# Robot floor vacuum with a mop attachment

**Who it is for**
- Households in flats and small houses, many with pets, who want their floors swept daily without attention.
- It is an entry-level machine for retailers' own brands.

**Volume and cost**
- 50,000 a year.
- Works cost €45, for a shelf price near €130.
- We mould plastics and assemble small appliances. Assembly is by hand with electric screwdrivers, and we have no plastic welding.

**Size and mass**
- Passes under furniture with 100 mm of clearance, and between chair legs 400 mm apart.
- At most 2.7 kg without the mop tank.

**Cleaning**
- Hard floors and short carpet, with grit and long hair.
- 1.4 hours on a charge at a mean draw of 20 W.
- Travels at 0.2 m/s or more.
- Holds 0.5 L of dust, and is emptied without being turned over.
- Parts that gather hair come out without tools.

**Safe conduct**
- Door strips 3 mm high pass under every hard part.
- Stops at stairs, and notices when it is lifted.
- Sees most furniture before touching it. A touch of 5 N from ahead or either side must still register.
- People will pick it up by any part of its rim.
- IEC 60335-1 and 60335-2-2.

**Must fit**
- Our 14.4 V battery system and 24 V, 1 A charger (5.5 × 2.1 mm plug), with a full charge within 8 hours.
- Our dock: two floor contacts 64 mm apart, and a 38 kHz infrared beam.
- Our mop tank, with 0.18 kg of water: two pegs for 13.5 mm sockets, 149 mm apart and 101 mm behind the body's centre, one of them keyed.

The designer's answer:

## What the furniture and the floor ask

At the 2.7 kg limit the machine weighs 26.5 N. I assume that short carpet resists with a fifth of that, 5.3 N. The other load cases are the whole weight landing on one wheel, the whole weight hanging from the bumper, and a stalled roller.

Energy is 20 W × 1.4 h = 28 Wh. Hair decides the service: roller, side brushes and caster must come out by hand.

## Main choices

| Question | Chosen | Alternative, and why it loses |
|---|---|---|
| Outline | Round, 340 mm body | A square 348 mm wide has a 492 mm diagonal and can't turn between chair legs 400 mm apart. |
| Wheel reduction | Four small stages in a swinging arm | Two stages of 7.6:1 need a 91-tooth gear. Even at 0.5 module its case would hang to about 5 mm above the floor, below the 11 mm underside. |
| Roller drive | Motor above the roller, with a belt | A 38 mm motor in line would reach from the mouth's end at 76 mm to 114 mm. The wheel module begins at 101 mm. |
| Cells | 12 AA NiMH | Lithium is lighter, but needs a protection circuit and a new charging stage. At 2.45 kg the mass limit doesn't call for it, so the cost aim decides. |

The hard parts turn about a point midway between the wheels. The nose is 194 mm from it, so they need 388 mm.

## Keeping weight on the caster

The battery lies ahead, the bin in the middle and the blower in the tail. About the axle, the battery gives 0.345 kg × 90 mm = 31 kg·mm forwards. The blower gives 0.116 × 109 = 13 backwards. A full mop tank adds 0.18 × 77 = 14, taking its water as over the pegs. Chassis and bumper are centred ahead of the axle too, so the nose should stay down with the mop on. The empty tank's mass must be asked of the buyer and added.

## Wheels that follow the floor

Each 62 × 15 mm tyre hangs on a 49 mm arm that swings 24.5°, which gives 20 mm of drop. The motor lies on the pivot axis, so its mass hardly moves. A spring presses the wheel down, at an estimated 6 N that is still to be tested. A switch reports a hanging wheel.

| Axis | Need | What the drive gives |
|---|---|---|
| Wheel, each | 2.65 N × 31 mm = 0.08 N·m | 3 W at 4,900 rpm is 5.8 mN·m; × 58 × 0.52 efficiency = 0.18 N·m at 85 rpm |
| Side brush, each | 0.3 N assumed at 72 mm = 0.02 N·m | 1 W motor through 27:1: 0.035 N·m at 160 rpm |
| Roller | 1 N assumed at 21 mm = 0.02 N·m | 7 W motor through a 14:54 belt: at least 0.035 N·m at 1,300 rpm |

With all the weight on one wheel, the axle is stressed most where it steps down to 3 mm: 26.5 N × 6.5 mm × (10.7 ÷ 15.5) ÷ 2.65 mm³ = 45 MPa, which is low for steel at rest; the sharp step, the drive's torque and the shock of landing must still be added. A ball bearing sits next to the wheel and a bronze bush at the far end. A stalled roller pulls the belt with 0.17 N·m ÷ 12.9 mm = 13 N; the belt's maker must confirm that it bears this.

The side brushes use the last three of the wheels' four stages. Four gear moulds thus make all 14 plastic gears, which serves the cost aim. Acetal and nylon gears alternate, so that no gear meshes with its own plastic.

## Sweeping, and clearing out the hair

The mouth is 152 × 36 mm. Tufts and rubber blades run in V rows on the roller, and a rubber lip wipes behind it. The roller lies in a holder that latches into the chassis. A guard closes it from below on two toes and two finger catches.

The side brushes push over a square and are kept on by an O-ring. The caster pulls out against another.

The cassette doesn't float. This saves a suspension, but the roller's height can't adapt to deep pile.

## The air path

Air passes a 72 × 11 mm throat (790 mm²), a flap, the bin, a mesh, a pleated filter and a duct. It enters the blower through a 26 mm hole (530 mm²), so the throat isn't the narrowest place. Foam seals the partings from the bin's mouth to the blower. The roller holder meets the chassis with a small bare gap, which leaks a little. The bin lifts out under a top lid, and that lid holds it down on its seals.

## Seeing, touching and stopping

Three sensors look ahead through the bumper's window, and one looks toward the wall. Five more look down. The front one is 39.5 mm ahead of the caster's contact point when the caster trails, which gives 0.14 s at full speed. Just after backing the caster leads and leaves only 0.09 s, so the robot must set off slowly. Two sit 58 mm behind the axle, so that a backing robot sees a step 0.21 s before its wheels reach it.

The bumper slides back 3.5 mm and swings 1.2° each way. Each side has its own sprung lever and light barrier, so a knock on one flank is told from one ahead. Its ends are caught on shelves of the wheel housings, which are to carry the machine when it is lifted by it: 26.5 N × 8.5 mm ÷ 14.4 mm³ = 16 MPa with all the weight on one shelf, against about 40 MPa for ABS.

## Power and leads

The rocker switch cuts the pack from every drive, and the pack has a resettable fuse. The charger is a step-down stage that gives 0.42 A.

The main board lies over the battery. Sockets of one series and size share one pin-out, so swapped leads do no harm. The two rear cliff boards share one six-way socket, and their lead runs above the blower's. Many leads lie in moulded forks, with slack at the wheel arms and the bumper. Only three leads go to the top shell, and their loops let it be held 150 mm up while they are plugged in.

## Pieces and how they are made

At 50,000 a year moulds pay for themselves. Walls are about 2 mm and drafted. Openings where the mould's halves meet lean 3°, which avoids many slides.

| Pieces | Material | Process |
|---|---|---|
| Chassis, shell, lids, bumper and rim, wheel housings and covers, roller holder and guard, belt case, bin, duct | ABS | Injection moulding |
| Gear arms and their covers | PA6-GF30, for stiff gear centres | Injection moulding |
| Gears | Acetal and PA6 in turn | Injection moulding |
| Caster fork, wheel and brush hubs | PA6 | Injection moulding |
| Caster roller, bumper levers, pulleys, bearing sheath, brush gear cases | Acetal | Injection moulding |
| Lenses, bumper window, receiver dome | PC | Injection moulding |
| Tyres; lip and bumper strip; roller blades | NR; EPDM; NBR | Rubber moulding |
| Axles, caster stem, brush shafts | Steel C10C, zinc plated | Cold heading |
| Pinions | Brass C360 | Turning and hobbing |
| Roller core | ABS tube | Sawing and drilling |
| Charging pads | Brass C260, nickel plated | Stamping |
| Gaskets; flap; felt washers; label | Foam; NR; felt; PET | Die cutting |
| Springs | Stainless steel 304 | Coiling |

Motors, blower, battery pack, filters, belt, bearings, switches and screws are bought.

## Building and opening it

Wheel modules, side gearboxes, belt drive, caster, roller and bin are built aside. The chassis first takes its lenses, cliff boards, light barriers and caster. The belt drive, wheel modules and gearboxes then drop in from above and are screwed down. Duct, blower, bumper, obstacle sensors, main board and bin follow. The top shell is lowered on and held by ten screws from below. Battery, hatch, roller cassette and brushes go in from underneath. Screws, snaps, presses and glue join the mouldings, so no plastic welding is needed. Two screws open the battery hatch.

## Check against the brief

| Target | Verdict |
|---|---|
| Under 100 mm | Met: 96 mm over the receiver dome |
| Between legs 400 mm apart | Met: 348 mm over the bumper strip, and 388 mm to turn on the spot; the soft brushes reach 355 mm across, and about 450 mm in a turn, but bend aside |
| 2.7 kg | Met on paper: 2.45 kg, to be confirmed by weighing |
| 1.4 h at 20 W | Not shown: 28.8 Wh ÷ 20 W = 1.44 h at the cells' rated capacity, with no reserve for ageing. At 1.4 A they give less, so larger cells are needed, such as 2.4 Ah, which charge in 2.4 Ah ÷ 0.42 A = 5.7 h before losses. |
| 0.2 m/s | Met: 0.27 m/s at the motor's rated speed |
| 0.5 L of dust | Not shown: about 3,700 mm² × 139 mm = 0.51 L ahead of the filter, but the flap's swing takes some 0.015 L of it. This sets the height of bin, top shell and bumper: 8 mm lower, the bin would hold only 0.43 L. They must grow by 2 mm, which adds 0.02 L and makes the robot 98 mm high. |
| Emptied upright | Met |
| Hair parts out without tools | Met for roller, side brushes and caster; missed for the drive wheels, which stay in. Question to the buyer before release: may they be cleaned in place, since wheels that pull off need a new hub and axle, which the model doesn't have? |
| 3 mm door strips | Met: apart from the caster's roller, which rolls over them, the lowest hard parts are the lip's screw heads, 4.1 mm up |
| Stairs and lifting | To be tested. Two of the five sensors that look down sit behind the wheels, since a step would otherwise go unseen when the robot backs. Whether the mop tank leaves both their windows clear must still be checked. |
| Seeing furniture; 5 N touch | To be tested |
| Lifting by the rim | To be tested |
| Cleaning hard floor and short carpet | To be tested |
| IEC 60335-1 and 60335-2-2 | To be tested |
| 14.4 V system and 24 V charger | Met: 12 × 1.2 V, a 5.5 × 2.1 mm jack, and 0.42 A × 18 V = 7.6 W of the charger's 24 W |
| Charge within 8 h | To be tested: 2.0 Ah ÷ 0.42 A = 4.8 h before losses |
| Dock | Contact spacing met at 64 mm; homing to be tested |
| Mop tank | Met: 13.5 mm sockets, 149 mm apart, 101 mm behind centre, one keyed |
| €45 works cost | Not costed. NiMH cells, shared gears and few mould slides serve it, but all parts and labour must be priced before release. |
| 50,000 a year | Not shown: moulding suits it, but assembly by hand and the 126 holes in each roller core must be timed |

design.py (build123d, millimetres) builds the pieces and their assembly, and ends with product, the parts list, where each made piece names the folder of its shop programs. Its other words: bodies: what moves as one, the first standing still; joins: how the copies of a body hold; joints: a tree, each at 0 in the pose drawn; stops: copies that meet at the end of a range; couples: gears, screws, belts and cables; followers: pushed along until they touch; rolls: how it runs on the floor; springs: their two ends; cables: drawn only; order: each copy with the way it comes from, and how far; show: about six seconds of the product at work; along: threaded on before the wire is fixed; limbs: a latch, tab or flap that bends as part of its piece; yearly: how many are made in a year; spec: the ratings, loads, sizes and flows of such a product; drives: what moves each axis. Part 1 of 4:

FILE: design.py
import functools
import math

from build123d import *


# Mouldings and screws
WALL, THIN = 2.2, 1.8
DRAFT, LEAST_DRAFT, SHUT_OFF = 1, 0.6, 3  # the last where the mould's halves shut on each other
COVE, THIN_COVE, ROOT = 1, 0.75, 0.5  # inside corners of walls, of thin walls, and of ribs and bosses
SEAM, LEAD = 0.3, 0.3  # a joint's gap, and the lead-in of bores and seats
BOSS, PILOT, CLEAR = 5.4, 2.05, 2.9  # for 2.6 mm thread-forming screws
SMALL_BOSS, SMALL_PILOT, SMALL_CLEAR = 4.8, 1.75, 2.5  # for 2.2 mm thread-forming screws
HARD_PILOT = 1.85  # the same in glass-filled nylon and acetal
CRUSH = 0.011  # of its diameter, by which the ribs of a bearing's seat are tight: what glass-filled nylon bears

# Body
BODY_R = 170
BASE, DECK, TOP, HEIGHT = 11, 31, 88, 96  # underside, seam, lid and dome above the floor
FLOOR = BASE + WALL
FLAT_R, BELLY_R, BILGE_R, SHOULDER_R = 128, 75, 6, 8
NOSE_Y, NOSE_R = 4.5, 154  # centre of all arcs of the front half, and the chassis's edge there
FLANK_X, STEP_Y, WAIST_Y = 154.7, -34, 12.5
WELLS = [(49.7, -133), (101.4, -57.5), (88, 47.5), (127, 64.2), (69.6, 135.5)]
WELL_D, WELL_TOP, WELL_MOUTH = 8.4, 64, 2.5
GUIDE_TURNS = (20, 55, 90, 125, 160)  # ribs that lead the shell's wall onto the chassis's
SOCKET, SOCKET_D, SOCKET_DEPTH = (74.5, 101.4), 13.5, 9  # for the pegs of the mop tank, an accessory that is left off
LABEL_W, LABEL_Y0, LABEL_Y1, LABEL_T = 64, 30, 58.5, 0.2
PLATEAU, BEZEL, BEZEL_CORNER = 0.8, (22.6, 27), 3.6
DENT = (28.7, -94)

# Cliff windows: x, y, turn
CLIFFS = [(0, -148, 0), (135.3, -73.5, -120), (-135.3, -73.5, -60)]
REAR_CLIFFS = [(133.5, 82.6, 122), (-133.5, 82.6, 58)]  # behind the wheels
LENS_L, LENS_W, LENS_H, LENS_T, LENS_FLANGE, LENS_SEAT, DIVIDER = 18, 6, 8, 1.2, 1.3, 26, 1.6
LENS_CELL = (LENS_L - DIVIDER - 0.2) / 2
CLIFF_BOARD, CLIFF_WIRES, LENS_EYE, BOARD_T = (26, LENS_W + 2 * LENS_FLANGE), 11.7, (LENS_L - LENS_CELL) / 2, 1.6

# Battery: 12 AA cells (IEC HR6), two long, three wide, two high
HATCH_X, HATCH_Y0, HATCH_Y1, HATCH_T = 70.5, -91.7, -41, 2
EAR_X0, EAR_X1, EAR_Y, HATCH_SCREW, HATCH_SEAT, HATCH_PAD = 45, 65, -109.6, (55.3, -101), 13.2, 14.8
CELL_D, CELL_L = 14.5, 50.5
PACK_Y, PACK_X, ROOF = -65.2, 66, 44
HATCH_TAB_X, HATCH_TAB_W, HATCH_TAB_L = 50, 10, 1.2
PLUG, PLUG_AT, PLUG_Z = (7.4, 11, 24), (PACK_X - 6.5, PACK_Y), 26  # JST SM, 3 ways

# Charging pads
PAD, PAD_W, PAD_L, PAD_T, PAD_BEND = (32, -116), 16, 19.4, 0.4, 0.6
PAD_Z, PAD_RISE, PAD_LEG, PAD_FLANGE, PAD_HOLE, PAD_LUG = 8.6, 13, 3, 8.4, 14.4, 5
PAD_LEDGE, PAD_TILT = 1.5, 60  # the chassis's ledge over the short leg, and the slant at which the pad is hooked under it

# Caster
CASTER_Y, CASTER_WELL, CASTER_ROOF, CASTER_BOSS = -116.5, 42, 31, 41
CASTER_R, CASTER_W, TRAIL, FORK_R, FORK_TOP = 10, 17, 8, 19.6, 24
STEM_D, STEM_Z, STEM_RING, STEM_GROOVE, STEM_GROOVE_W = 4, 24.5, (3, 0.8), 3.2, 1.3  # the O-ring's bore and cord
REFLEX, REFLEX_TRAIL, REFLEX_Z = (10.2, 5.8, 7), 10, 32  # TCRT5000, which watches the roller turn
REFLEX_LEAD = (2.75, 1.27, 3)  # its four leads: each way from its middle, and their length

# Gear trains: module, teeth of the driver, teeth of the driven
STAGES = [(0.5, 12, 26), (0.5, 12, 33), (0.5, 13, 41), (0.6, 12, 37)]
SHIFT, BACKLASH = 0.3, 0.06
CENTRES = [m * (a + b) / 2 for m, a, b in STAGES]
WHEEL_STATIONS = [sum(CENTRES[:k]) for k in range(5)]
BRUSH_STATIONS = [sum(CENTRES[1:k]) for k in range(1, 5)]
LOBES = [12.5, 9.5, 11.2, 13.2, 14.2]
WHEEL_FACE, RIM_W, GEAR_L, OUTPUT_FACE, PINION_L = 3.5, 1.4, 9, 5, 4.5
GEAR_Z, PINION_Z, CASE_H, CASE_TOP, THRUST = 2.8, 2.3, 12.6, 15.1, 0.2
PIN_D, PIN_Z, SHAFT_D, JOURNAL_D, PINION_BORE, MOTOR_SHAFT, TIGHT, SNUG = 2, 0.7, 4, 3, 2.03, 2, 0.05, 0.02
BUSH_D, AXLE_BUSH_D, BUSH_L = 7, 6, 3
BUSH_Z = GEAR_Z + GEAR_L + THRUST
MOTOR_HOLES, MOTOR_PILOT = 17, 6.2
PIN_PLAY = 0.1  # on the diameter of a lid's seats

# Wheel modules
TYRE_R, TYRE_W, TRACK, BLOCKS, TREAD, HUB_R, TYRE_STRETCH = 31, 15, 254, 44, 1.2, 26, 0.55
TYRE_KEYS, TYRE_KEY = 8, (1, 5)  # lugs on the rim: height and length
PIVOT_Y, ARM_X, DROP = -24.5, 135.5, 24.5  # the pivot lies at deck height
ARM_L = WHEEL_STATIONS[-1]
AXLE_Y = PIVOT_Y + ARM_L
TYRE_Z = TRACK / 2 - ARM_X  # the tyre's middle in the arm's frame
SLEEVE_R, SLEEVE_L, PIVOT_PLAY = 14.3, 15, 0.25
TRUNNION_D, TRUNNION_BORE, TRUNNION_PLAY = 5.6, 3, 0.2  # the pivot's outboard end
HORN_L, HORN_W, SPRING_Z, ANCHOR_Y = 29, 6, 8, 38
ARM_LUGS = [(25.5, 13.6), (25.5, -13.6), (ARM_L + 14.6, 0)]
SLOT_X0, SLOT_X1, SLOT_X2 = 117.5, 136.5, 152.7
SLOT_Y0, SLOT_Y1, SLOT_Y2, SLOT_Y3 = -20, -11.6, 42.4, 56.6
COVER_X0, COVER_X1, COVER_Y0, COVER_Y1, COVER_Y2 = 104.8, 113, -71, -43.5, 5.7
COVER_SCREWS, COVER_SEAT, COVER_PAD = [(117.7, -60.7), (142.2, -42.5), (112.1, 0.6)], 16.5, 18.5
BULGE_X, BULGE_W, BULGE = (107, 150), 26, 1.6
HOUSING_SCREWS, OUTER_SCREW, HOOD = [(108, -48.5), (110.5, 16), (110.5, 48)], (158.2, AXLE_Y), 49
SWITCH_SIZE, SWITCH_PITCH, SWITCH_HOLE_Y = (12.8, 6.5, 5.8), 6.5, -1.5  # D2F pattern
SWITCH_HINGE, SWITCH_LEVER, SWITCH_SWING, SWITCH_X, SWITCH_Z = (5.4, 3.6), 12.8, 18, 130, 54.5
WHEEL_MOTOR, BRUSH_MOTOR, ROLLER_MOTOR = (24.4, 30.8), (32, 19.5), (27.7, 38)  # sizes 370, 500, 385

WHEEL_SPRING, LEVER_COIL = (6, 0.65), (4.5, 0.45)  # outside and wire

# Side brushes
BRUSH, BRUSH_PHASE, BRUSH_R, BRUSH_OFFSET = (105.5, -86), 45, 72, -0.8
DISH_R0, DISH_R1, DISH_Z, HUB_WELL, HUB_ROOF = 22, 34, 15, 27, 17
BRUSH_HUB_R, BRUSH_HUB_Z0, BRUSH_HUB_Z1, BRUSH_ARM_R, BRUSH_ARM_Z, DROOP = 12.5, 6, 15.9, 22, 7.6, 20
SQUARE, SQUARE_L, SQUARE_Z, BRUSH_RING = 4.6, 4, 12.7, (3, 1.8)  # the O-ring's bore and cord
RING_GROOVE, RING_SEAT_D, BEAD_D = (3.2, 1.9), 6.1, 5.85  # the ring's groove in the shaft, and its seat in the hub behind a bead
TUFT_SPREAD, TUFT_T, TUFT_SOCKET = 14, 2, (2.6, 7)
BRUSH_PARTING = BRUSH_ARM_Z + 2.1
FELT = (SHAFT_D + 0.1, BUSH_D + 3.4, 1)  # bore, outside and thickness
BRUSH_CASE_Z, BRUSH_CASE_TURN = 35, 35
BRUSH_LUGS, BRUSH_EARS = [(16, 13.6), (16, -13.6)], [-19.5, BRUSH_STATIONS[-1] + 18.5]

# Roller and its cassette
ROLLER_Y, ROLLER_Z, CORE_R, CORE_X, CORE_BORE = -8.5, 20, 8.5, 73.5, 6
SWEEP, WIPE = 1, 0.3  # by how much a hard floor bends the tufts, and the rubber of blades and lip
ROLLER_R = ROLLER_Z + SWEEP  # over the free tufts
TWIST, BLADE_PHASE, TUFTS, TUFT_X, TUFT_PITCH, TUFT_D, TUFT_ROOT = 70, -5, 14, 5.5, 5, 2, 4.2
STUDS, STUD_X, STUD_PITCH, STUD_D = 7, 6, 10.6, 2.5  # under each blade
BAY_X0, BAY_X1, BAY_X2, BAY_Y0, BAY_Y1 = -82, 95.6, 98.3, -38.3, 27
GUARD_X0, GUARD_X1, GUARD_Y0, GUARD_Y1 = -79.2, 94.3, -32.7, 22
MOUTH_X, MOUTH_Y0, MOUTH_Y1, BAR_W = 76, -26.5, 9.5, 4
HUMP_X, HUMP_Z, CAP_X = -103.7, 4.4, 93
CATCH_X, CATCH_W, BARB, HOLDER_CATCHES = 37.4, 7, 0.6, (-32, 15)
TAB_Y, CATCH_TOP, TOE_X, TOE_L, TOE_Z = BAY_Y0 + 1.6, 24, 49.4, 1.7, 16.2  # the guard's sprung catches and its toes
LIP_PITCH, LIP_Y, LIP_SEAT, LIP_T, LIP_EDGE, STRIP_T, COLLAR_D = 39.4, 18.2, 8.6, 1, -WIPE, 3, 4.6
LIP_SCREWS = [((k - 1.5) * LIP_PITCH, LIP_Y) for k in range(4)]
LATCH_X, LATCH_Y0, LATCH_Y1, LATCH_TOP, LATCH_BARB = 103, -16, 3, 20.5, 0.8
HOOK_X, HOOK_Z = BAY_X0 + SEAM + 0.15, LATCH_TOP + 2.1  # face and barb of the holder's catches
TUNNEL_R, TUNNEL_X0, TUNNEL_X1 = 21.6, -77, 92.9
THROAT_X, THROAT_Y0, THROAT_Y1 = 36, 9, 20
ROOF_SLOPE, COLLAR_SLOPE, BIN_SLOPE = 49.5, 58, 61  # y + z of the 45 degree faces
SHEATH_X0, SHEATH_X1, SHEATH_W, PEG, PEG_X, ROLLER_SHIFT = 77, 85.2, 12.6, 5.5, -86.5, 7.4
PEG_STOP_D, PEG_FLOAT = 2.4, 0.4  # the pin in the pulley's socket, and its gap to the peg
DUST_X, DUST_Z = 37, 40

# Roller drive, 1.5GT belt
BELT_PITCH, BELT_TEETH, BELT_W, BELT_T, PITCH_LINE, PULLEY_TEETH = 1.5, 94, 4, 0.56, 0.229, (14, 54)
PULLEY_R = [n * BELT_PITCH / (2 * math.pi) - PITCH_LINE for n in PULLEY_TEETH]
DRIVE_X, DRIVE_H, BELT_Z, TAKE_UP = -84.5, 12.5, 6.9, (-0.4, 0.8)
BELT_SPANS = BELT_PITCH * (BELT_TEETH - sum(PULLEY_TEETH) / 2)
BELT_CENTRES = (BELT_SPANS + math.sqrt(BELT_SPANS ** 2 - 8 * (PULLEY_R[1] - PULLEY_R[0]) ** 2)) / 4
BELT_RISE, ROLLER_MOTOR_HOLES, ROLLER_SHAFT, SHAFT_FLAT, FLAT_Z = 40.5, 16, 2.3, 0.3, 4.4
ROLLER_MOTOR_AT = (ROLLER_Y - math.sqrt(BELT_CENTRES ** 2 - BELT_RISE ** 2), ROLLER_Z + BELT_RISE)
DRIVE_LUGS, DRIVE_FEET, DRIVE_SEAT = [(-35.4, 39), (0.6, 44)], [(-91, -44), (-91, 21)], 24

# Bumper
BUMPER_R, BUMPER_END, BUMPER_Z0, BUMPER_TRAVEL = 172.5, 3, 23, 3.5
RIM_R, RIM_Z, RIM_SEAT, RIM_PAD = 158.5, 16, 18.6, 20.6
RIM_SCREWS, RIM_SKIDS = [(46.4, -151.3), (122.4, -104.4), (162.9, -26.2)], [(78.5, -136), (165, -8)]
BROW_R, LEDGE_Z = 153.5, 34.2
WINDOW_X, WINDOW_Z0, WINDOW_Z1, WINDOW_LAND = 156, 51, 67, -67
BAND_Z0, BAND_Z1, BAND_T, BAND_END = 28, 35, 1.8, -8
DOME_Y, DOME_D, DOME_CONE, RECEIVER_Z = -155.5, 13, 4, 86.8
POST, POST_D, TONGUE_W, TONGUE_ROOT, SIDE_PLAY = (30, -139), 5.6, 14, 30, 0.7
SKEW, SKEW_SLIDE = 1.2, 0.7  # a knock from the side swings it about its posts, and draws its middle back
SHELF_X, SHELF_Z, SHELF_T, SHELF_W, LUG_Y = 164.5, 29, 2.4, 15, -11
HANGER_X = FLANK_X + 0.1 + SHELF_T
LUG_X = HANGER_X + (LUG_Y - POST[1]) * math.tan(math.radians(SKEW))
LEVER_Z, LEVER_T, LEVER_TURN, LEVER_KNEE = 34.6, 3, 35, (22, -7.3)
LEVER_TAIL, TAIL_W, FLAG_LAP, LEVER_SPRING, SEAT_X = 40, 6, 0.7, 30, 13
BARRIER_Z, BARRIER_EAR, BARRIER_PEG = 23, 11, 1.6

# Obstacle sensors, behind the bumper's window: at the nose, right, left, and toward the wall
EYE_R, EYE_TURNS, EYE_Z, EYE_REACH = 145, (0, 25, -25, 62), 56.5, 19
EYE_BOARD, NOSE_BOARD, EYE_PEG, EYE_PEG_D = (14, 28), (31, 28), (4, 3), 2
EYE_X, EYE_Y, HOMING_X, SHADE_H, SHADE_FOOT = 3.8, -4.9, 11, 5.6, 2

# Top
CROWN_R, BROW_Z, FACE_R, LID_GAP, LID_SEAM = 149.5, 68, 138, 1.1, -18
DISPLAY, DISPLAY_ROW, DISPLAY_T = (44, 19, 3), -10, 1
RECESS = TOP - WALL
HINGE_Y, HINGE_Z, HINGE_X, HINGE_W, HINGE_PIN, LID_OPEN = -28, 83.5, 23.5, 4, 12, 90
NECK_R, NECK_DEPTH, NECK_RIB, NECK_GAP, NECK_FOOT, NECK_EYE, LID_EDGE = 11.4, 6.5, 32, 0.25, 5, 4.1, LID_SEAM + 1.3
HINGE_HALF = 1.5 * HINGE_W + NECK_GAP
MAGNET_Y, MAGNET_D, MAGNET_H = 114, 8, 3
KEY_Y, KEY_BOARD, KEY_HOLES, KEY_Z, KEY_PITCH, KEY_ROW = -75, (84, 42), (37, 16), 78, 16, 9
PANEL_TURN, PANEL_R, PANEL_Z, ROCKER_AT, JACK_AT = 150, 164, 50, -10, 12
VENT_X, VENT_Z, VENT_H, VENT_PITCH, VENTS, VENT_TURN = (3, 39), 43, 2.4, 5, 4, PANEL_TURN - 90

# Bin, duct and blower
BIN_X, BIN_Y0, BIN_Y1, BIN_Y2, BIN_Z0, BIN_Z1 = 72, 2.5, 31, 97, 14, 77
BIN_WALL, BIN_DRAFT, BIN_CORNER, BIN_FLANGE, BIN_LID_Z = 2, 2, 10, 3, 78
BIN_MIDDLE = (BIN_Y0 + BIN_Y2) / 2
BIN_CATCH_W, BIN_BARB_W, BIN_CATCH_Z = 18, 8, BIN_LID_Z - 12
HANDLE_X, HANDLE_Y, HANDLE_Z, HANDLE_L, HANDLE_EYE = 48, 54, 82.4, 36, 6
FILTER_X, FILTER_Z, FILTER_H, FILTER_T, FILTER_FLOOR, FILTER_STOP_X = 52, 16.4, 61.3, 11, 1.5, 24
MESH_T, HEPA_T, HEPA_INSET, FILTER_SEAL = 0.3, 9.6, 1.95, 4
FLAP, FLAP_ROOT, FLAP_OPEN = (80, 24, 0.5), 8.6, 50
OUTLET_X, OUTLET_Z0, OUTLET_Z1, GASKET_W, GASKET_T, THIN_GASKET, SQUEEZED = 40, 24, 36, 4, 3, 1.5, 0.7
DUCT_Z0, DUCT_Z1, DUCT_R, DUCT_SCREW = 20, 40, 22, (47, 114)
FAN_Y, FAN_Z, FAN_H, FAN_INLET, FAN_EAR = 133, 41.4, 18, 26, 35

# Main board
MAIN_Y, MAIN_Z, MAIN_BOARD = -73.5, 53, (112, 65)
MAIN_HOLES = [(s * 51, y) for s in (1, -1) for y in (-46, -85)]

# Its keyed JST sockets: x, y, turn, ways. Those of one series and size have one pin-out, so that swapped leads do no harm
REAR_ROW = {"roller": (-41, 2), "switch": (-31.5, 2), "jack": (-23, 2), "blower": (-14.5, 2), "dust": (-3, 4), "keys": (13, 5), "rear cliffs": (26, 6), "battery": (38, 3)}
SIDE_ROW = {"wheel": (-57.5, 6), "drop": (-69.5, 2), "brush": (-77, 2)}
FRONT_ROW = ["left cliff", "left eye", "left barrier", "pads", "dock", "front eye", "front cliff", "right barrier", "right eye", "wall eye", "right cliff"]
SOCKETS = {name: (x, -45.5, 0, ways) for name, (x, ways) in REAR_ROW.items()}
SOCKETS |= {f"{hand} {name}": (s * 52, y, 90, ways) for s, hand in ((1, "right"), (-1, "left")) for name, (y, ways) in SIDE_ROW.items()}
SOCKETS |= {name: ((k - 5) * 9.4, -101.5, 0, {"pads": 2, "dock": 4}.get(name, 3)) for k, name in enumerate(FRONT_ROW)}
SOCKETS |= {name: (s * 52, -93.3, 90, ways) for s, name, ways in ((1, "homing", 4), (-1, "caster", 3))}
SERIES = {"XH": ("battery", "roller", "blower", "brush"), "EH": ("switch",), "PH": ("jack", "pads", "cliff", "eye", "dust", "keys", "wheel"), "ZH": ("drop", "barrier", "caster", "dock", "homing", "cliffs")}
SOCKET_SERIES = {name: series for name in SOCKETS for series, kinds in SERIES.items() if name.endswith(kinds)}
PIN_PITCH = {"XH": 2.5, "EH": 2.5, "PH": 2, "ZH": 1.5}
HEAVY = ("roller", "switch", "blower", "battery")
KEY_SOCKET_X, EYE_WIRES, TERMINAL = -14, (-1, 7), 3.5

# Forks that the leads are pressed into: on the roller bay's roof (x, y, turn, slot), in fins on the screw wells, and under the shell
BLOWER_LANE, DUST_LANE, FORK_SLOT, HEAVY_SLOT = (92, -36.5), -17, 2.2, 3
ROOF_FORKS = [*((x, BLOWER_LANE[1], 0, HEAVY_SLOT) for x in (36, 80)), (BLOWER_LANE[0], -12, 90, HEAVY_SLOT), *((x, DUST_LANE, 0, FORK_SLOT) for x in (36, -36))]
FIN_REACH, FIN_Z = 9.8, 61
SHELL_FORK, SHELL_FORK_PITCH = (-101, 36, 70), 4.8

THROAT_Y, OUTLET_Z = (THROAT_Y0 + THROAT_Y1) / 2, (OUTLET_Z0 + OUTLET_Z1) / 2
SIDES = (1, -1)
SIDE = Plane.YZ
REAR = Plane((0, 0, 0), (-1, 0, 0), (0, 1, 0))


# Outlines and features

def sin(degrees):
    return math.sin(math.radians(degrees))


def cos(degrees):
    return math.cos(math.radians(degrees))


def tan(degrees):
    return math.tan(math.radians(degrees))


def polar(r, degrees, x=0, y=0):
    return x + r * cos(degrees), y + r * sin(degrees)


def both(points):
    """Each point and its twin on the left."""
    return [(s * x, y) for s in SIDES for x, y in points]


def outline(*corners):
    """A polygon; a third number rounds that corner."""
    area = sum(a[0] * b[1] - a[1] * b[0] for a, b in zip(corners, corners[1:] + corners[:1]))
    face = Face(Wire.make_polygon([c[:2] for c in corners[::1 if area > 0 else -1]]))
    for x, y, r in (c for c in corners if len(c) == 3 and c[2]):
        face = face.fillet_2d(r, [face.vertices().sort_by_distance((x, y, 0))[0]])
    return face


def mirrored_outline(*corners):
    return outline(*corners, *((-c[0], *c[1:]) for c in corners[::-1]))


def rect(x0, x1, y0, y1, r=0):
    return outline((x0, y0, r), (x1, y0, r), (x1, y1, r), (x0, y1, r))


def centred(w, h, r=0, at=(0, 0), turn=0):
    return Pos(*at) * Rot(0, 0, turn) * rect(-w / 2, w / 2, -h / 2, h / 2, r)


def disc(d, at=(0, 0)):
    return Face(Wire.make_circle(d / 2, Plane((*at, 0))))


def discs(d, points):
    return [disc(d, p) for p in points]


def ribbed_seat(d, at=(0, 0)):
    """A moulded seat with eight ribs that centre a bearing of that diameter; shoulders keep it in."""
    return (disc(d + 0.1, at) - discs(1.2, [polar(d * (1 - CRUSH) / 2 + 0.6, 22.5 + 45 * k, *at) for k in range(8)])).face()


def link(a, da, b, db):
    """Two circles and the band between their tangents."""
    turn = math.degrees(math.atan2(b[1] - a[1], b[0] - a[0]))
    open_ = math.degrees(math.acos((da - db) / 2 / math.dist(a, b)))
    p, q = ([polar(d / 2, turn + k, *c) for k in ks] for c, d, ks in ((a, da, (open_, 180, -open_)), (b, db, (-open_, 0, open_))))
    return Face(Wire([Edge.make_three_point_arc(*p), Edge.make_line(p[2], q[0]), Edge.make_three_point_arc(*q), Edge.make_line(q[2], p[0])]))


def faces_of(shapes):
    return [f for s in (shapes if isinstance(shapes, (list, tuple)) else [shapes]) for f in s.faces()]


def face_up(face):
    return face if face.normal_at().Z > 0 else -face


def twins(*shapes):
    """Each outline and its mirror image on the left."""
    return faces_of(shapes) + [face_up(f.mirror(Plane.YZ)) for f in faces_of(shapes)]


def merged(*shapes):
    first, *rest = map(face_up, faces_of(shapes))
    return (first + rest).face()


def prisms(shapes, start, end, draft=DRAFT, plane=Plane.XY):
    """Outlines drawn at start and extruded to end, narrowing on the way by the draft."""
    solids = []
    for face in faces_of(shapes):
        solid = Solid.extrude(Pos(0, 0, start) * face, (0, 0, end - start))
        if draft:
            walls = [f for f in solid.faces() if abs(f.normal_at().Z) < 0.5]
            solid = solid.draft(walls, Plane((0, 0, start), z_dir=(0, 0, end - start)), draft)
        solids.append(plane.location * solid)
    return solids


def prism(*sizes, **more):
    return prisms(*sizes, **more)[0]


def pad(*sizes, **more):
    add(prisms(*sizes, **more))


def pocket(*sizes, **more):
    add(prisms(*sizes, **more), mode=Mode.SUBTRACT)


def cut(*solids):
    add(list(solids), mode=Mode.SUBTRACT)


def turned(*corners, at=(0, 0)):
    """A profile of (radius, z) revolved about an upright axis; its seam lies toward the tail."""
    return Pos(*at) * Solid.revolve(Plane.YZ.location * outline(*corners), 360, Axis.Z)


def ridge(profile, plan, start, end, draft=DRAFT):
    """A side profile run along x, within a drafted plan."""
    return (prism(profile, -200, 200, 0, SIDE) & prism(plan, start, end, draft)).solid()


def rounded(solid, r, mouth):
    """A body or a hollow with all its edges rounded, but for those of its top (1) or bottom (-1) face."""
    sharp = solid.faces().sort_by(Axis.Z)[-1 if mouth > 0 else 0].edges()
    return solid.fillet(r, [e for e in solid.edges() if e not in sharp])


def stand(walls, r=COVE):
    """Adds walls or bosses with a fillet at their roots."""
    add(walls)
    fillet(edges(Select.NEW), r)


def round_at(r, *points):
    """Rounds the edges that are nearest to the points."""
    near = edges()
    fillet([near.sort_by_distance(p)[0] for p in points], r)


def pilot_holes(points, top, bottom, d=PILOT):
    """Cored screw holes with a lead-in."""
    way, r = math.copysign(1, bottom - top), d / 2 + 0.05
    return [turned((0, top), (r + 0.25, top), (r, top + way * 0.5), (r - abs(bottom - top) * tan(LEAST_DRAFT), bottom), (0, bottom), at=p) for p in points]


def pilots(*sizes):
    cut(*pilot_holes(*sizes))


def lead_ins(d, points, z, way, size=LEAD):
    """Chamfers the mouths, at z, of bores that run up (1) or down (-1)."""
    cut(*(turned((0, z), (d / 2 + size, z), (d / 2 - 0.2, z + way * (size + 0.2)), (0, z + way * (size + 0.2)), at=p) for p in points))


def bearing_seat(d, at, mouth, floor):
    pocket(ribbed_seat(d, at), mouth, floor, 0)
    lead_ins(d, [at], mouth, math.copysign(1, floor - mouth), LEAD + 0.05)


def teeth(module, count, shift, phase=0):
    """An involute spur gear of 20 degrees, with a tooth at phase."""
    pitch = module * count / 2
    base, root, tip = pitch * cos(20), pitch - (1.25 - shift) * module, pitch + (1 + shift) * module
    involute = lambda r: math.degrees(math.sqrt(r * r - base * base) / base - math.acos(base / r))
    half = lambda r: math.degrees((module * (math.pi / 2 + 2 * shift * tan(20)) - BACKLASH) / (2 * pitch)) + involute(pitch) - involute(max(r, base))
    foot = max(base, root)
    flank = [foot, (foot + tip) / 2, tip]
    edges = []
    for k in range(count):
        turn = phase + 360 * k / count
        rise, fall = [polar(r, turn - half(r)) for r in flank], [polar(r, turn + half(r)) for r in flank[::-1]]
        before, after = polar(root, turn - half(root)), polar(root, turn + half(root))
        edges += [Edge.make_three_point_arc(*rise), Edge.make_line(rise[2], fall[0]), Edge.make_three_point_arc(*fall), Edge.make_line(after, polar(root, turn + 360 / count - half(root)))]
        if foot > root:
            edges += [Edge.make_line(before, rise[0]), Edge.make_line(fall[2], after)]
    return Face(Wire(edges))


# The skin

@functools.cache
def belly(inset):
    """All above the underside and inside the rear wall, with the two brush dishes."""
    wall_r = BODY_R - (DECK - BASE) * tan(DRAFT) / 4
    sweep = math.degrees(math.asin((wall_r - BILGE_R - FLAT_R) / (BELLY_R - BILGE_R)))
    big = (FLAT_R, BASE + BELLY_R)
    small = polar(BELLY_R - BILGE_R, sweep - 90, *big)
    slope = [polar(BELLY_R - inset, a - 90, *big) for a in (0, sweep / 2, sweep)]
    bilge = [polar(BILGE_R - inset, a, *small) for a in (sweep - 90, sweep / 2 - 45, -DRAFT)]
    rest = [bilge[2], (bilge[2][0] + (TOP - bilge[2][1]) * tan(DRAFT), TOP), (0, TOP), (0, BASE + inset), slope[0]]
    profile = Face(Wire([Edge.make_three_point_arc(*slope), Edge.make_three_point_arc(*bilge), *(Edge.make_line(a, b) for a, b in zip(rest, rest[1:]))]))
    bowl = Rot(0, 0, 180) * Solid.revolve(Plane.YZ.location * profile, 360, Axis.Z)
    dish = [(0, BASE - 1), (DISH_R1 + 3, BASE - 1), (DISH_R0, DISH_Z, 12), (0, DISH_Z)]
    return (bowl - [Pos(*p, inset) * turned(*dish) for p in both([BRUSH])]).solid()


def nose_point(r, turn):
    """A point of the front half, turn degrees from the nose toward +x."""
    return polar(r, turn - 90, 0, NOSE_Y)


def window_outlines(windows, grow, r=0):
    return [centred(LENS_L + 2 * grow, LENS_W + 2 * grow, r, (x, y), turn) for x, y, turn in windows]


def cell_frames(windows):
    """Each window has two cells, for lamp and receiver, with an opaque divider between them."""
    return [Pos(x, y) * Rot(0, 0, turn) * Pos(s * LENS_EYE, 0) for x, y, turn in windows for s in SIDES]


def eye_peg(turn):
    """The peg that aims a sensor stands on the side toward the nose."""
    return polar(EYE_PEG[1], turn + 90, *polar(EYE_PEG[0] * (-1 if turn > 0 else 1), turn, *nose_point(EYE_R, turn)))


def eye_post(turn, foot):
    at, peg = nose_point(EYE_R, turn), eye_peg(turn)
    post = prism(merged(disc(SMALL_BOSS, at), link(at, 1.6, peg, EYE_PEG_D + 0.8)), EYE_Z, foot, -LEAST_DRAFT)
    return (post + prism(disc(EYE_PEG_D, peg), EYE_Z, EYE_Z + BOARD_T + 1.3, 2) - pilot_holes([at], EYE_Z, EYE_Z - 8, SMALL_PILOT)).solid()


def chassis_plan(inset):
    far = BODY_R + 10
    waist = WAIST_Y + (far - BODY_R) / 2 + inset * 1.1
    tail = mirrored_outline((FLANK_X - 12, STEP_Y - 11 + inset), (FLANK_X - inset, STEP_Y + inset / 2), (FLANK_X - inset, COVER_Y2 - 0.5 + inset * 0.6), (far, waist), (far, far))
    nose = disc(2 * (NOSE_R - inset), (0, NOSE_Y)) - twins(disc(16 + 2 * inset, nose_point(NOSE_R + 5.5, 29)))
    return merged(nose, tail)


def cover_plan(grow):
    """The wheel cover's outline, run out past the chassis's edge."""
    return outline((COVER_X0 - grow, COVER_Y2 + grow), (COVER_X0 - grow, COVER_Y1 - grow, 1.5), (COVER_X1 - grow, COVER_Y1 - grow), (COVER_X1 - grow, COVER_Y0 - grow, 4 + grow),
                   (COVER_X1 + 13 + grow, COVER_Y0 - grow), (COVER_X1 + 21.5 + grow, COVER_Y0 + 14.5 - grow), (FLANK_X + 0.5, COVER_Y0 + 8 - grow), (FLANK_X + 0.5, COVER_Y2 + grow))


def wheel_slot(grow, front=SLOT_Y0):
    step = [(SLOT_X1 - 1.5, SLOT_Y1), (SLOT_X1 - 1.5, front)] if front == SLOT_Y0 else []
    return outline((SLOT_X0 - grow, SLOT_Y1 if step else front), *step, (SLOT_X2 + grow, front), (SLOT_X2 + grow, SLOT_Y2 + grow, 1 + grow),
                   (SLOT_X1 + 1 + grow, SLOT_Y2 + grow), (SLOT_X1 + 1 + grow, SLOT_Y3 + grow, 1 + grow), (SLOT_X0 - grow, SLOT_Y3 + grow, 1 + grow))


def hatch_plan(grow):
    return mirrored_outline((EAR_X0 - grow, HATCH_Y0 - grow), (EAR_X0 - grow, EAR_Y - grow, 5 + grow), (EAR_X1 + grow, EAR_Y - grow, 5 + grow), (EAR_X1 + grow, HATCH_Y0 + 1 - grow / 2),
                            (HATCH_X + grow, HATCH_Y0 + 5 - grow / 2, 5 + grow), (HATCH_X + grow, HATCH_Y1 + min(grow, 0), 12 + grow))


def hump_profile(inset, tail):
    """The ramped hump under the roller's ends."""
    front, low = MOUTH_Y0 - 1 + 2 * inset, HUMP_Z + inset
    return outline((front, BASE), (front + 11 - inset * 1.5, low, 3), (tail - 8 - inset / 2, low, 3), (tail - 1.6 * inset, BASE), (tail - 1.6 * inset, BASE + 1 + 2 * inset), (front, BASE + 1 + 2 * inset))


def under_slope(level, top=TOP):
    """The side profile of all that lies under y + z = level, and under top."""
    return outline((-150, 0), (level, 0), (level - top, top), (-150, top))


def duct_corners(inset):
    front = bin_back(DUCT_Z0) + GASKET_T * SQUEEZED + inset
    half = OUTLET_X + GASKET_W + 1 - inset
    right = [(half, front), (half, front + 8 - inset / 2, 6), (DUCT_R - 4 - inset * 0.6, FAN_Y + DUCT_R - 1 - inset, 14 - inset)]
    return right + [(-x, *rest) for x, *rest in right[::-1]]


def duct_plan(inset):
    return outline(*duct_corners(inset))


def bin_back(z):
    return BIN_Y2 - (BIN_Z1 - z) * tan(BIN_DRAFT)


def brush_frame(side):
    """A side gearbox hangs from its motor, with x toward the brush and z down."""
    way = Vector(side * cos(BRUSH_CASE_TURN), sin(BRUSH_CASE_TURN), 0)
    return Plane(Vector(side * BRUSH[0], BRUSH[1], BRUSH_CASE_Z) - way * BRUSH_STATIONS[-1], way, (0, 0, -1)).location


def brush_ears():
    return [tuple((brush_frame(s) * Pos(x, 0)).position)[:2] for s in SIDES for x in BRUSH_EARS]


def rising(shapes, top, draft=DRAFT):
    """Bosses and walls that rise from inside the curved floor."""
    return [s & belly(WALL / 2) for s in prisms(shapes, BASE, top, draft)]


def throat_plan(grow):
    return rect(-THROAT_X - grow, THROAT_X + grow, THROAT_Y0 - grow, THROAT_Y1 + grow, 2 + grow)


def wall_notches():
    """The side wall is cut down for the cliff boards and the side gearboxes"""
    return [*prisms([centred(CLIFF_BOARD[0] + 10, CLIFF_BOARD[1] + 2.4, 0, (x, y), turn) for x, y, turn in CLIFFS], LENS_SEAT, DECK + 1, -SHUT_OFF),
            *prisms(twins(centred(55.6, 9.6, 0, nose_point(NOSE_R - 1, 43.5), 43.5)), HUB_ROOF + WALL, DECK + 1, -SHUT_OFF)]


def wheel_openings():
    return prisms(twins(cover_plan(SEAM) & rect(0, FLANK_X - 0.2, COVER_Y0 - 1, COVER_Y2 + 1)), BASE, DECK + 1, -SHUT_OFF)


def bay_windows():
    """For the roller's drive, the holder's catches and latch, and the hatch's tabs"""
    top, outside = ROOF + WALL + 1, BAY_X0 - WALL - 0.4
    tabs = prisms(twins(rect(HATCH_TAB_X - 5.6, HATCH_TAB_X + 5.6, HATCH_Y1 - 0.2, HATCH_Y1 + 4)), FLOOR, top, -SHUT_OFF)
    ahead = prism(rect(-99, 99, HATCH_Y0, HATCH_Y1 + HATCH_TAB_L + 0.45), FLOOR, top, -LEAST_DRAFT)
    return [prism(rect(outside, BAY_X0 + 0.3, ROLLER_Y - 5.7, ROLLER_Y + 5.7), ROLLER_Z - 5.6, top, -SHUT_OFF),
            *prisms([rect(outside, BAY_X0 + 0.6, y - 3.9, y + 3.9) for y in HOLDER_CATCHES], LATCH_TOP + 2, top, -SHUT_OFF),
            prism(rect(LATCH_X - 0.3, LATCH_X + 2, LATCH_Y0 + 5.2, LATCH_Y1 - 5.2), FLOOR, LATCH_TOP + 3, -SHUT_OFF), *((tab & ahead).solid() for tab in tabs)]


def dust_seats():
    """Open-topped, for the lamp and the receiver that look across the throat"""
    return prism(link((THROAT_Y, DUST_Z), 3.06, (THROAT_Y, DUST_Z + 10), 3.06 + 20 * sin(SHUT_OFF)), -DUST_X - 5, DUST_X + 5, 0, SIDE)


def finned(d, at, fin):
    """A round outline with a fin, filleted where they meet."""
    plan = merged(disc(d, at), fin)
    return plan.fillet_2d(COVE, plan.vertices().filter_by(lambda v: fin.is_inside(v) and disc(d, at).is_inside(v)))


def pad_openings():
    """Stepped at the rear, where a ledge props the pad's short leg against a push from below"""
    w, length, ledge = PAD_W + 0.4, PAD_L + 0.4, PAD_Z + PAD_LEG + 0.1
    return [*prisms(twins(centred(w, length, 0, PAD)), 0, ledge, 0), *prisms(twins(centred(w, length - PAD_LEDGE, 0, (PAD[0], PAD[1] - PAD_LEDGE / 2))), ledge, FLOOR + 2, 0)]

def make_chassis():
    caster, roof_top, seat_y, post_top = (0, CASTER_Y), ROOF + WALL, POST[1] + LEVER_SPRING, LEVER_Z + LEVER_T + SEAM
    pack_bay = lambda grow: rect(-PACK_X - grow, PACK_X + grow, HATCH_Y0 + WALL - grow, HATCH_Y1 + grow, 10 + grow)
    roller_bay = lambda grow: rect(BAY_X0 - grow, BAY_X1 + grow, BAY_Y0 - grow, BAY_Y1 + grow, grow)
    keyway = lambda grow: rect(-SOCKET[0] - 11.5 - grow, -SOCKET[0], SOCKET[1] - 1 - grow, SOCKET[1] + 1 + grow, grow)
    bosses = [(both(HOUSING_SCREWS), DECK), (brush_ears(), BRUSH_CASE_Z - THIN), (DRIVE_FEET, DRIVE_SEAT), (both([DUCT_SCREW]), DUCT_Z0 + 2)]
    small_bosses = [(both([(PAD[0], PAD[1] - PAD_HOLE)]), PAD_Z + PAD_RISE - PAD_T), (both([(POST[0] + BARRIER_EAR, POST[1] + LEVER_TAIL)]), BARRIER_Z)]
    plateau = mirrored_outline((11, -148), (20, -128), (25, -126), (25, -105), (17, -106))
    w, h = (v / 2 for v in BEZEL)
    bezels = twins(Pos(*PAD) * mirrored_outline((w - BEZEL_CORNER, -h), (w, BEZEL_CORNER - h), (w, h - BEZEL_CORNER), (w - BEZEL_CORNER, h)))
    spring_seat = rect(SEAT_X - 2, SEAT_X + 3, seat_y - 4.2, seat_y + 4.2) - rect(SEAT_X + 0.05, SEAT_X + 4, seat_y - 2.35, seat_y + 2.35)
    inner, reflex, barriers = BODY_R - WALL, (0, CASTER_Y + REFLEX_TRAIL), both([(POST[0], POST[1] + LEVER_TAIL)])
    guide = outline((inner - 4.3, BASE), (inner + 1, BASE), (inner + 1, DECK - 0.5), (inner - 0.15, DECK - 0.5), (inner - 0.25, DECK + 2), (inner - 1.6, DECK + 4.5), (inner - 3.8, DECK + 4.5))
    well_d = WELL_D + 3.6
    front_wells = twins(disc(well_d, WELLS[0]), finned(well_d, WELLS[1], centred(2.6, 2 * FIN_REACH + 7.4, 0, WELLS[1])))
    rear_wells = [finned(well_d, WELLS[2], rect(WELLS[2][0], WELLS[2][0] + FIN_REACH + 4, WELLS[2][1] - 1.3, WELLS[2][1] + 1.3)), *discs(well_d, both(WELLS[2:])[1:])]
    fin_slots = [*twins(*(centred(4, FORK_SLOT, 0, (WELLS[1][0], WELLS[1][1] + s * FIN_REACH)) for s in SIDES)), centred(HEAVY_SLOT, 4, 0, (WELLS[2][0] + FIN_REACH, WELLS[2][1]))]
    well_top = WELL_TOP + WELL_MOUTH
    pack_y, pack_x = 1.5 * CELL_D + 0.25, CELL_L + 1.2
    pack_ribs = twins(*[rect(x, x + 1.8, *sorted((PACK_Y + s * reach, PACK_Y + s * 30))) for s in SIDES for x, reach in ((26, pack_y), (pack_x, CELL_D))])
    with BuildPart(mode=Mode.PRIVATE) as battery_bay:
        pad(merged(hatch_plan(2), pack_bay(2.2 + COVE)), FLOOR - 1, FLOOR + HATCH_T, 0)
        stand(prism(pack_bay(2), FLOOR - 0.5, roof_top, LEAST_DRAFT))
    with BuildPart(mode=Mode.PRIVATE) as battery_room:
        add(rounded(prism(pack_bay(0), BASE + 1, ROOF, LEAST_DRAFT), COVE, -1))
        pocket(pack_ribs, ROOF + 1, FLOOR + 4, LEAST_DRAFT)
        round_at(ROOT, *((x, y, DECK) for x, y in both([(x, HATCH_Y0 + WALL) for x in (pack_x, pack_x + 1.8)])))
    frames = window_outlines(CLIFFS, LENS_FLANGE + 0.4, 1.5)
    with BuildPart() as chassis:
        # Floor and side wall
        add(belly(0) & prism(chassis_plan(0), DECK, 0))
        cut(belly(WALL) & prism(chassis_plan(WALL), DECK + 1, 0))
        # The roller bay, wells, sockets and coamings stand on it
        stand([ridge(under_slope(ROOF_SLOPE + WALL * 1.4, roof_top), roller_bay(WALL), FLOOR - 1, TOP), *rising(rear_wells, well_top, LEAST_DRAFT), *rising(disc(CASTER_WELL + 2 * WALL, caster), CASTER_ROOF + WALL),
               *rising([disc(SOCKET_D + 4, SOCKET), finned(SOCKET_D + 4, (-SOCKET[0], SOCKET[1]), keyway(2))], BASE + SOCKET_DEPTH + 2),
               *rising(twins(rect(SLOT_X0 - 2, SLOT_X0 + 1, COVER_Y2 - 2, SLOT_Y2 + 10)), DECK), *rising(duct_plan(0) - duct_plan(2), DUCT_Z0 - THIN_GASKET * SQUEEZED)])
        add([*rising(front_wells, well_top, LEAST_DRAFT), *rising(twins(wheel_slot(2, COVER_Y2 - 1), centred(10, 3, 0, (WELLS[3][0], SLOT_Y3 + 2.6))), DECK)])
        round_at(COVE, (0, NOSE_Y + WALL - NOSE_R, DISH_Z + 1), *((x, y, FLOOR + 1) for x, y in both([polar(well_d / 2, 150, *WELLS[0])])))
        cut(*wall_notches(), *wheel_openings())
        # The plateau round the caster, the hump under the belt and the pads' bezels
        add([(Pos(0, 0, -PLATEAU) * belly(0) - belly(WALL / 2)) & prism(plateau, 0, DECK, 0), ridge(hump_profile(0, 17), rect(HUMP_X, BAY_X0, -40, 40), FLOOR, 0)])
        add([*prisms(bezels, FLOOR - 1, BASE - PLATEAU - 0.2, 0), *prisms(bezels, BASE - PLATEAU - 0.2, PAD_Z + 0.5, 50)])
        # Battery bay, the bays' rebates and the suction mouth
        add([battery_bay.part, *prisms(discs(13, both([HATCH_SCREW])), FLOOR - 0.5, HATCH_PAD + 2, 0),
             ridge(under_slope(COLLAR_SLOPE), merged(throat_plan(3.4), centred(2 * DUST_X + 14, 7, 1, (0, THROAT_Y))), DECK - 6, TOP),
             prism(rect(BAY_X1, BAY_X2 + 2, BAY_Y0 - 2, BAY_Y1 + 2), FLOOR - 1, FLOOR + 2, 0),
             prism(rect(BAY_X1, LATCH_X + 1.4, LATCH_Y0 - 1.6, LATCH_Y1 + 1.6), FLOOR - 1, LATCH_TOP + 1.6, LEAST_DRAFT)])
        # Fillets ahead of the mouth, and in the clefts between the two bays
        collar_y, cleft = THROAT_Y0 - 3, (PACK_X - 1.9, BAY_Y0 - WALL - 0.7)
        add([prism(rect(collar_y - 1, collar_y + 1, ROOF, roof_top + 1) - disc(2.6, (collar_y - 1.25, roof_top + 1.25)), 2 - THROAT_X, THROAT_X - 2, 0, SIDE),
             *(web - prisms(discs(1.6, both([cleft])), FLOOR, roof_top, -DRAFT) for web in prisms(twins(rect(PACK_X - 8, cleft[0], cleft[1] - 2.4, BAY_Y0)), FLOOR, roof_top, LEAST_DRAFT))])
        # Walls of pockets, drafted the other way where they stand outside the side wall, and rails for the bin
        add([*rising([*(f & chassis_plan(WALL / 2) for f in frames), *window_outlines(REAR_CLIFFS, LENS_FLANGE + 0.4, 1.5)], LENS_SEAT, LEAST_DRAFT),
             *rising([f - chassis_plan(WALL * 0.6) for f in frames], LENS_SEAT, -LEAST_DRAFT), *rising(discs(HUB_WELL + 2.6, both([BRUSH])), HUB_ROOF + WALL, 0),
             *rising(twins(centred(8.4, 3, 0, nose_point(NOSE_R - 3, 20), 20)), DECK - 0.5, LEAST_DRAFT), *prisms(twins(rect(49, 50.5, BIN_Y1 + 4, BIN_Y2 - 8)), FLOOR - 1, BIN_Z0, 0)])
        # Bosses, the bumper's posts and the seats of its springs
        add([*(s for points, top in bosses for s in rising(discs(BOSS + 0.4, points), top, LEAST_DRAFT)), *(s for points, top in small_bosses for s in rising(discs(SMALL_BOSS, points), top, LEAST_DRAFT)),
             *prisms(discs(BOSS, both([HATCH_SCREW])), HATCH_PAD, HATCH_PAD + 9), *prisms(discs(BOSS, MAIN_HOLES), ROOF + 1, MAIN_Z), prism(disc(STEM_D + 5, caster), CASTER_ROOF, CASTER_BOSS),
             *rising(discs(POST_D + 1.6, both([POST])), DECK, LEAST_DRAFT), *prisms(discs(POST_D, both([POST])), DECK, post_top, LEAST_DRAFT), *prisms(twins(spring_seat), CASTER_ROOF + 1, LEVER_Z + 5, LEAST_DRAFT),
             *rising(twins(merged(disc(BOSS + 0.4, OUTER_SCREW), rect(SLOT_X2 + 1, OUTER_SCREW[0], AXLE_Y - 2, AXLE_Y + 2))), DECK, LEAST_DRAFT), *rising(discs(BARRIER_PEG + 2.8, barriers), BARRIER_Z, LEAST_DRAFT)])
        # The sensors' posts and collar, the shell's guides and the leads' forks
        add([*(eye_post(turn, BASE) & belly(WALL / 2) for turn in EYE_TURNS[:3]), *rising(twins(link(eye_peg(EYE_TURNS[1]), 2.2, WELLS[0], 2.2)), EYE_Z - 3, LEAST_DRAFT),
             prism(centred(REFLEX[0] + 3.2, REFLEX[1] + 3.2, 1, reflex), CASTER_ROOF + 1, REFLEX_Z + REFLEX[2] - 1),
             *((Rot(0, 0, a - 90) * ridge(guide, rect(-1.2, 1.2, 0, 200), BASE, DECK + 5)) & belly(WALL / 2) for a in GUIDE_TURNS),
             *prisms([centred(THIN, slot + 3.4, 0, (x, y), turn) for x, y, turn, slot in ROOF_FORKS], ROOF + 1, roof_top + 6)])
        # Wells, sockets, bays and windows, from below
        cut(*(rounded(well, THIN_COVE, -1) for well in prisms(discs(WELL_D, both(WELLS)), BASE - 1, WELL_TOP - 2, LEAST_DRAFT)),
            *prisms([disc(SOCKET_D, SOCKET), merged(disc(SOCKET_D, (-SOCKET[0], SOCKET[1])), keyway(0))], BASE - 1, BASE + SOCKET_DEPTH),
            *prisms([c * centred(LENS_CELL + 0.2, LENS_W + 0.2, 0.6) for c in cell_frames(CLIFFS + REAR_CLIFFS)], LENS_SEAT, BASE - 2, -LEAST_DRAFT),
            *prisms(discs(HUB_WELL - 0.6, both([BRUSH])), BASE, HUB_ROOF, 0),
            rounded(prism(disc(CASTER_WELL, caster), BASE - 2, CASTER_ROOF), COVE, -1), prism(hatch_plan(0), BASE - 1, BASE + HATCH_T, 0), prism(rect(BAY_X0, BAY_X2, BAY_Y0, BAY_Y1), 0, FLOOR, 0),
            *pad_openings(), prism(rect(-LABEL_W / 2 - SEAM, LABEL_W / 2 + SEAM, LABEL_Y0 - SEAM, LABEL_Y1 + SEAM, 2), BASE - 1, BASE + 0.4, 0),
            *prisms(twins(disc(13, (DENT[0], DENT[1] + 2)) & rect(0, 60, -120, DENT[1] + 0.8)), BASE - 1, BASE + 0.8, 0))
        cut(battery_room.part, rounded(ridge(under_slope(ROOF_SLOPE, ROOF), roller_bay(0), FLOOR, TOP), COVE, -1), *prisms(discs(9.8, both([HATCH_SCREW])), BASE, HATCH_PAD, 0),
            prism(rect(BAY_X1 - 2, LATCH_X, LATCH_Y0, LATCH_Y1), BASE - 1, LATCH_TOP, LEAST_DRAFT), *prisms([rect(BAY_X2 + 0.8, COVER_X0 + 1, COVER_Y1, LATCH_Y0 - 1), rect(BAY_X2 + 0.8, LATCH_X, LATCH_Y1 + 1, GUARD_Y1)], BASE - 1, BASE + 0.5, 0),
            *prisms(twins(wheel_slot(0, 0)), BASE - 1, DECK + 1, LEAST_DRAFT), ridge(hump_profile(THIN, 17), rect(HUMP_X + 2, DRIVE_X + 0.2, -40, 40), FLOOR + 1, 0))
        pad([merged(centred(SOCKET_D, 1.2, 0, p, 45), centred(SOCKET_D, 1.2, 0, p, -45)) for p in both([SOCKET])], BASE + SOCKET_DEPTH + 1, BASE + SOCKET_DEPTH - 2, 0)
        pad([centred(DIVIDER - 0.1, CLIFF_BOARD[1], 0, (x, y), turn) for x, y, turn in CLIFFS + REAR_CLIFFS], LENS_SEAT, LENS_SEAT + LENS_T, 0)
        lead_ins(SOCKET_D, both([SOCKET]), BASE, 1, 0.7)
        # Ways for air, shafts, catches and leads, and room for the holder's gate mark
        cut(prism(throat_plan(0), DECK - 10, TOP, LEAST_DRAFT), *prisms(discs(BUSH_D + 4, both([BRUSH])), BASE, DECK, 0), prism(disc(STEM_D + 0.2, caster), DECK - 5, TOP, 0),
            *bay_windows(), prism(centred(PLUG[0] + 0.2, PLUG[1] + 0.2, 0, PLUG_AT), ROOF - 1, roof_top + 1, 0), prism(disc(8, (0, ROLLER_Y)), ROOF, ROOF + 0.5, 45),
            *prisms(twins(centred(6, 4.3, 0, (DUST_X + 7, THROAT_Y))), DUST_Z + 10, DUST_Z - 2, LEAST_DRAFT), dust_seats())
        cut(prism(centred(REFLEX[0] + 0.3, REFLEX[1] + 0.3, 0, reflex), REFLEX_Z + REFLEX[2], REFLEX_Z, LEAST_DRAFT), prism(centred(REFLEX[0] - 1.4, REFLEX[1] - 1.4, 1, reflex), CASTER_ROOF - 1, REFLEX_Z, 0),
            *prisms(fin_slots, well_top, FIN_Z - 2, LEAST_DRAFT), *prisms([centred(4, slot, 0, (x, y), turn) for x, y, turn, slot in ROOF_FORKS], roof_top + 6, roof_top + 0.4, LEAST_DRAFT))
        lead_ins(STEM_D + 0.2, [caster], CASTER_ROOF, 1, 0.6)
        # Screw holes, and the funnels that centre the shell's bosses
        cut(*(turned((0, WELL_TOP), (BOSS / 2 + 0.2, WELL_TOP), (BOSS / 2 + 0.25, WELL_TOP + 1), (BOSS / 2 + 1.4, well_top), (0, well_top), at=p) for p in both(WELLS)),
            *pilot_holes(both([OUTER_SCREW]), DECK, DECK - 9.5), *pilot_holes(barriers, BARRIER_Z, BARRIER_Z - 6, BARRIER_PEG))
        cut(*prisms(discs(CLEAR, both(WELLS)), WELL_TOP - 3, WELL_TOP + 1, 0), *(s for points, top in bosses for s in pilot_holes(points, top, max(top - 16, FLOOR + 0.5))),
            *(s for points, top in small_bosses for s in pilot_holes(points, top, FLOOR + 0.5, SMALL_PILOT)), *pilot_holes(both([HATCH_SCREW]), HATCH_PAD, HATCH_PAD + 10),
            *pilot_holes(MAIN_HOLES, MAIN_Z, ROOF + 1.4), *pilot_holes(both([POST]), post_top, FLOOR + 3.5))
        # Fillets at the rest of the nose wall, the caster's boss, the mouth, the wheels' coamings, the waist, the latch's pocket, the posts and the hump
        round_at(COVE, *((x, y, DISH_Z + 1) for x, y in both([nose_point(NOSE_R - WALL, turn) for turn in (36, 62)])), (-STEM_D, CASTER_Y, CASTER_ROOF + WALL), (0, THROAT_Y1 + 3, DECK - 2),
                 *((x, y, DISH_Z + 4) for x, y in both([(FLANK_X, AXLE_Y + 10), (SLOT_X1 + 3, SLOT_Y3 - 6), (OUTER_SCREW[0] + 2, WAIST_Y - 2)])))
        round_at(ROOT, (BAY_X1 + 2, ROLLER_Y, LATCH_TOP + 1.6), *((x, y, FLOOR + 1) for x, y in both([polar(POST_D / 2 + 1, 90, *POST)])), *((x, ROLLER_Y, HUMP_Z + THIN) for x in (HUMP_X + 2, DRIVE_X)))
    return chassis.part


def make_battery_hatch():
    with BuildPart() as hatch:
        pad(hatch_plan(-SEAM), BASE, BASE + HATCH_T, 0)
        pad(discs(9.2, both([HATCH_SCREW])), BASE + 1, HATCH_PAD, 0)
        # Tabs and ribs
        pad(twins(rect(HATCH_TAB_X - HATCH_TAB_W / 2, HATCH_TAB_X + HATCH_TAB_W / 2, HATCH_Y1 - 4, HATCH_Y1 - SEAM)), BASE + 1, FLOOR + 1.4, 0)
        pad(twins(rect(HATCH_TAB_X - HATCH_TAB_W / 2, HATCH_TAB_X + HATCH_TAB_W / 2, HATCH_Y1 - 1, HATCH_Y1 + HATCH_TAB_L)), FLOOR + 0.2, FLOOR + 1.4, 0)
        pad([rect(x - 0.6, x + 0.6, HATCH_Y0 + 4, HATCH_Y1 - 3) for x in (-36, -12, 12, 36)], BASE + 1, FLOOR + 1.4, 0)
        pocket(discs(6.4, both([HATCH_SCREW])), BASE, HATCH_SEAT, 0)
        pocket(discs(CLEAR, both([HATCH_SCREW])), BASE, HATCH_PAD, 0)
    return hatch.part


def make_label():
    with BuildPart() as label:
        with BuildSketch():
            RectangleRounded(LABEL_W, LABEL_Y1 - LABEL_Y0, 2)
        extrude(amount=LABEL_T)
    return label.part


def make_charging_pad():
    """A hat of strip: the contact face, a short leg that stands under the chassis's ledge, and a long leg with a screwed flange."""
    half, t, r = PAD_L / 2, PAD_T, PAD_BEND
    section = outline((half, PAD_LEG), (half, 0, r + t), (-half, 0, r + t), (-half, PAD_RISE - t, r), (-half - PAD_FLANGE, PAD_RISE - t), (-half - PAD_FLANGE, PAD_RISE),
                      (t - half, PAD_RISE, r + t), (t - half, t, r), (half - t, t, r), (half - t, PAD_LEG))
    with BuildPart() as contact:
        pad(section, -PAD_W / 2, PAD_W / 2, 0, SIDE)
        pocket([disc(SMALL_CLEAR, (0, -PAD_HOLE)), *discs(1.5, both([(PAD_LUG, -PAD_HOLE)]))], 0, PAD_RISE, 0)
    return contact.part


def make_sensor_lens():
    """A clear cup for one lamp or one receiver; its flanges lie on the walls of its cell."""
    with BuildPart() as lens:
        pad(centred(LENS_CELL, LENS_W, 0.6), 0, -LENS_H, LEAST_DRAFT)
        pad(centred(LENS_CELL, CLIFF_BOARD[1]), 0, LENS_T, 0)
        pocket(centred(LENS_CELL - 2.1, LENS_W - 2.1, 0.4), LENS_T, LENS_T - LENS_H, LEAST_DRAFT)
    return lens.part


def make_obstacle_shade():
    """Two opaque channels over lamp and receiver; their divider widens to stop the window's mirror image"""
    half, back, tips = EYE_BOARD[0] / 2, EYE_Y + 1.4, EYE_Y - 7
    channel = outline((1.2, back), (1.2, tips), (2.2, tips - 2), (2.2, -EYE_REACH - 1), (half - 1, -EYE_REACH - 1), (half - 1, back))
    with BuildPart() as shade:
        add(prism(rect(-half, half, -EYE_REACH - 1, back + 1.1), 0, SHADE_H, LEAST_DRAFT) & prism(centred(40, 2 * EYE_REACH), 0, SHADE_H, SHUT_OFF))
        pad(rect(0.5 - half, half - 0.5, back, EYE_PEG[1] + 2.2), 0, SHADE_FOOT, 0)
        pocket(twins(channel), 0, SHADE_H - 1.2, LEAST_DRAFT)
        pocket(rect(-1, 1, 1.2 - EYE_REACH, tips - 2), SHADE_H, 1.2, LEAST_DRAFT)
        pocket([disc(SMALL_CLEAR), *discs(EYE_PEG_D + 0.1, both([EYE_PEG]))], 0, SHADE_FOOT, 0)
    return shade.part


# Bumper

def bumper_r(z):
    return BUMPER_R - (z - BUMPER_Z0) * tan(LEAST_DRAFT)


def front_half(end=BUMPER_END):
    return prism(rect(-200, 200, -200, end), 0, HEIGHT, 0)


def bumper_skin(inset, z0=BUMPER_Z0):
    """Inside, the brow rises toward its edge, as the slide's draft."""
    brow = [(bumper_r(TOP) - inset, TOP - inset * 1.3, 6 - inset), (BROW_R - 20, TOP - inset * 0.8), (0, TOP - inset * 0.8)] if inset else [(bumper_r(TOP), TOP, 6), (0, TOP)]
    return turned((0, z0), (bumper_r(z0) - inset, z0), *brow, at=(0, NOSE_Y))


def over_ledge():
    """The room of the slide that forms the bumper's inside, above its bosses and tongues."""
    return prism(outline((-200, LEDGE_Z + 0.6), (200, LEDGE_Z - 3.6), (200, HEIGHT + 9), (-200, HEIGHT + 9)), -200, 200, 0, SIDE)


def window_room(gap=0):
    """The infrared window's opening, as seen from ahead."""
    return prism(rect(gap - WINDOW_X, WINDOW_X - gap, WINDOW_Z0 + gap, WINDOW_Z1 - gap, 3.5 - gap), -40, -180, LEAST_DRAFT, REAR)


def window_lands():
    """These blunt the wall where it runs out at the window's ends"""
    finger = rect(WINDOW_LAND - 12, WINDOW_LAND, WINDOW_Z0 + 0.8, WINDOW_Z1 - 0.8, 5)
    return [prism(finger, s * (WINDOW_X - 4), s * (BUMPER_R + 20), -DRAFT, SIDE) for s in SIDES]
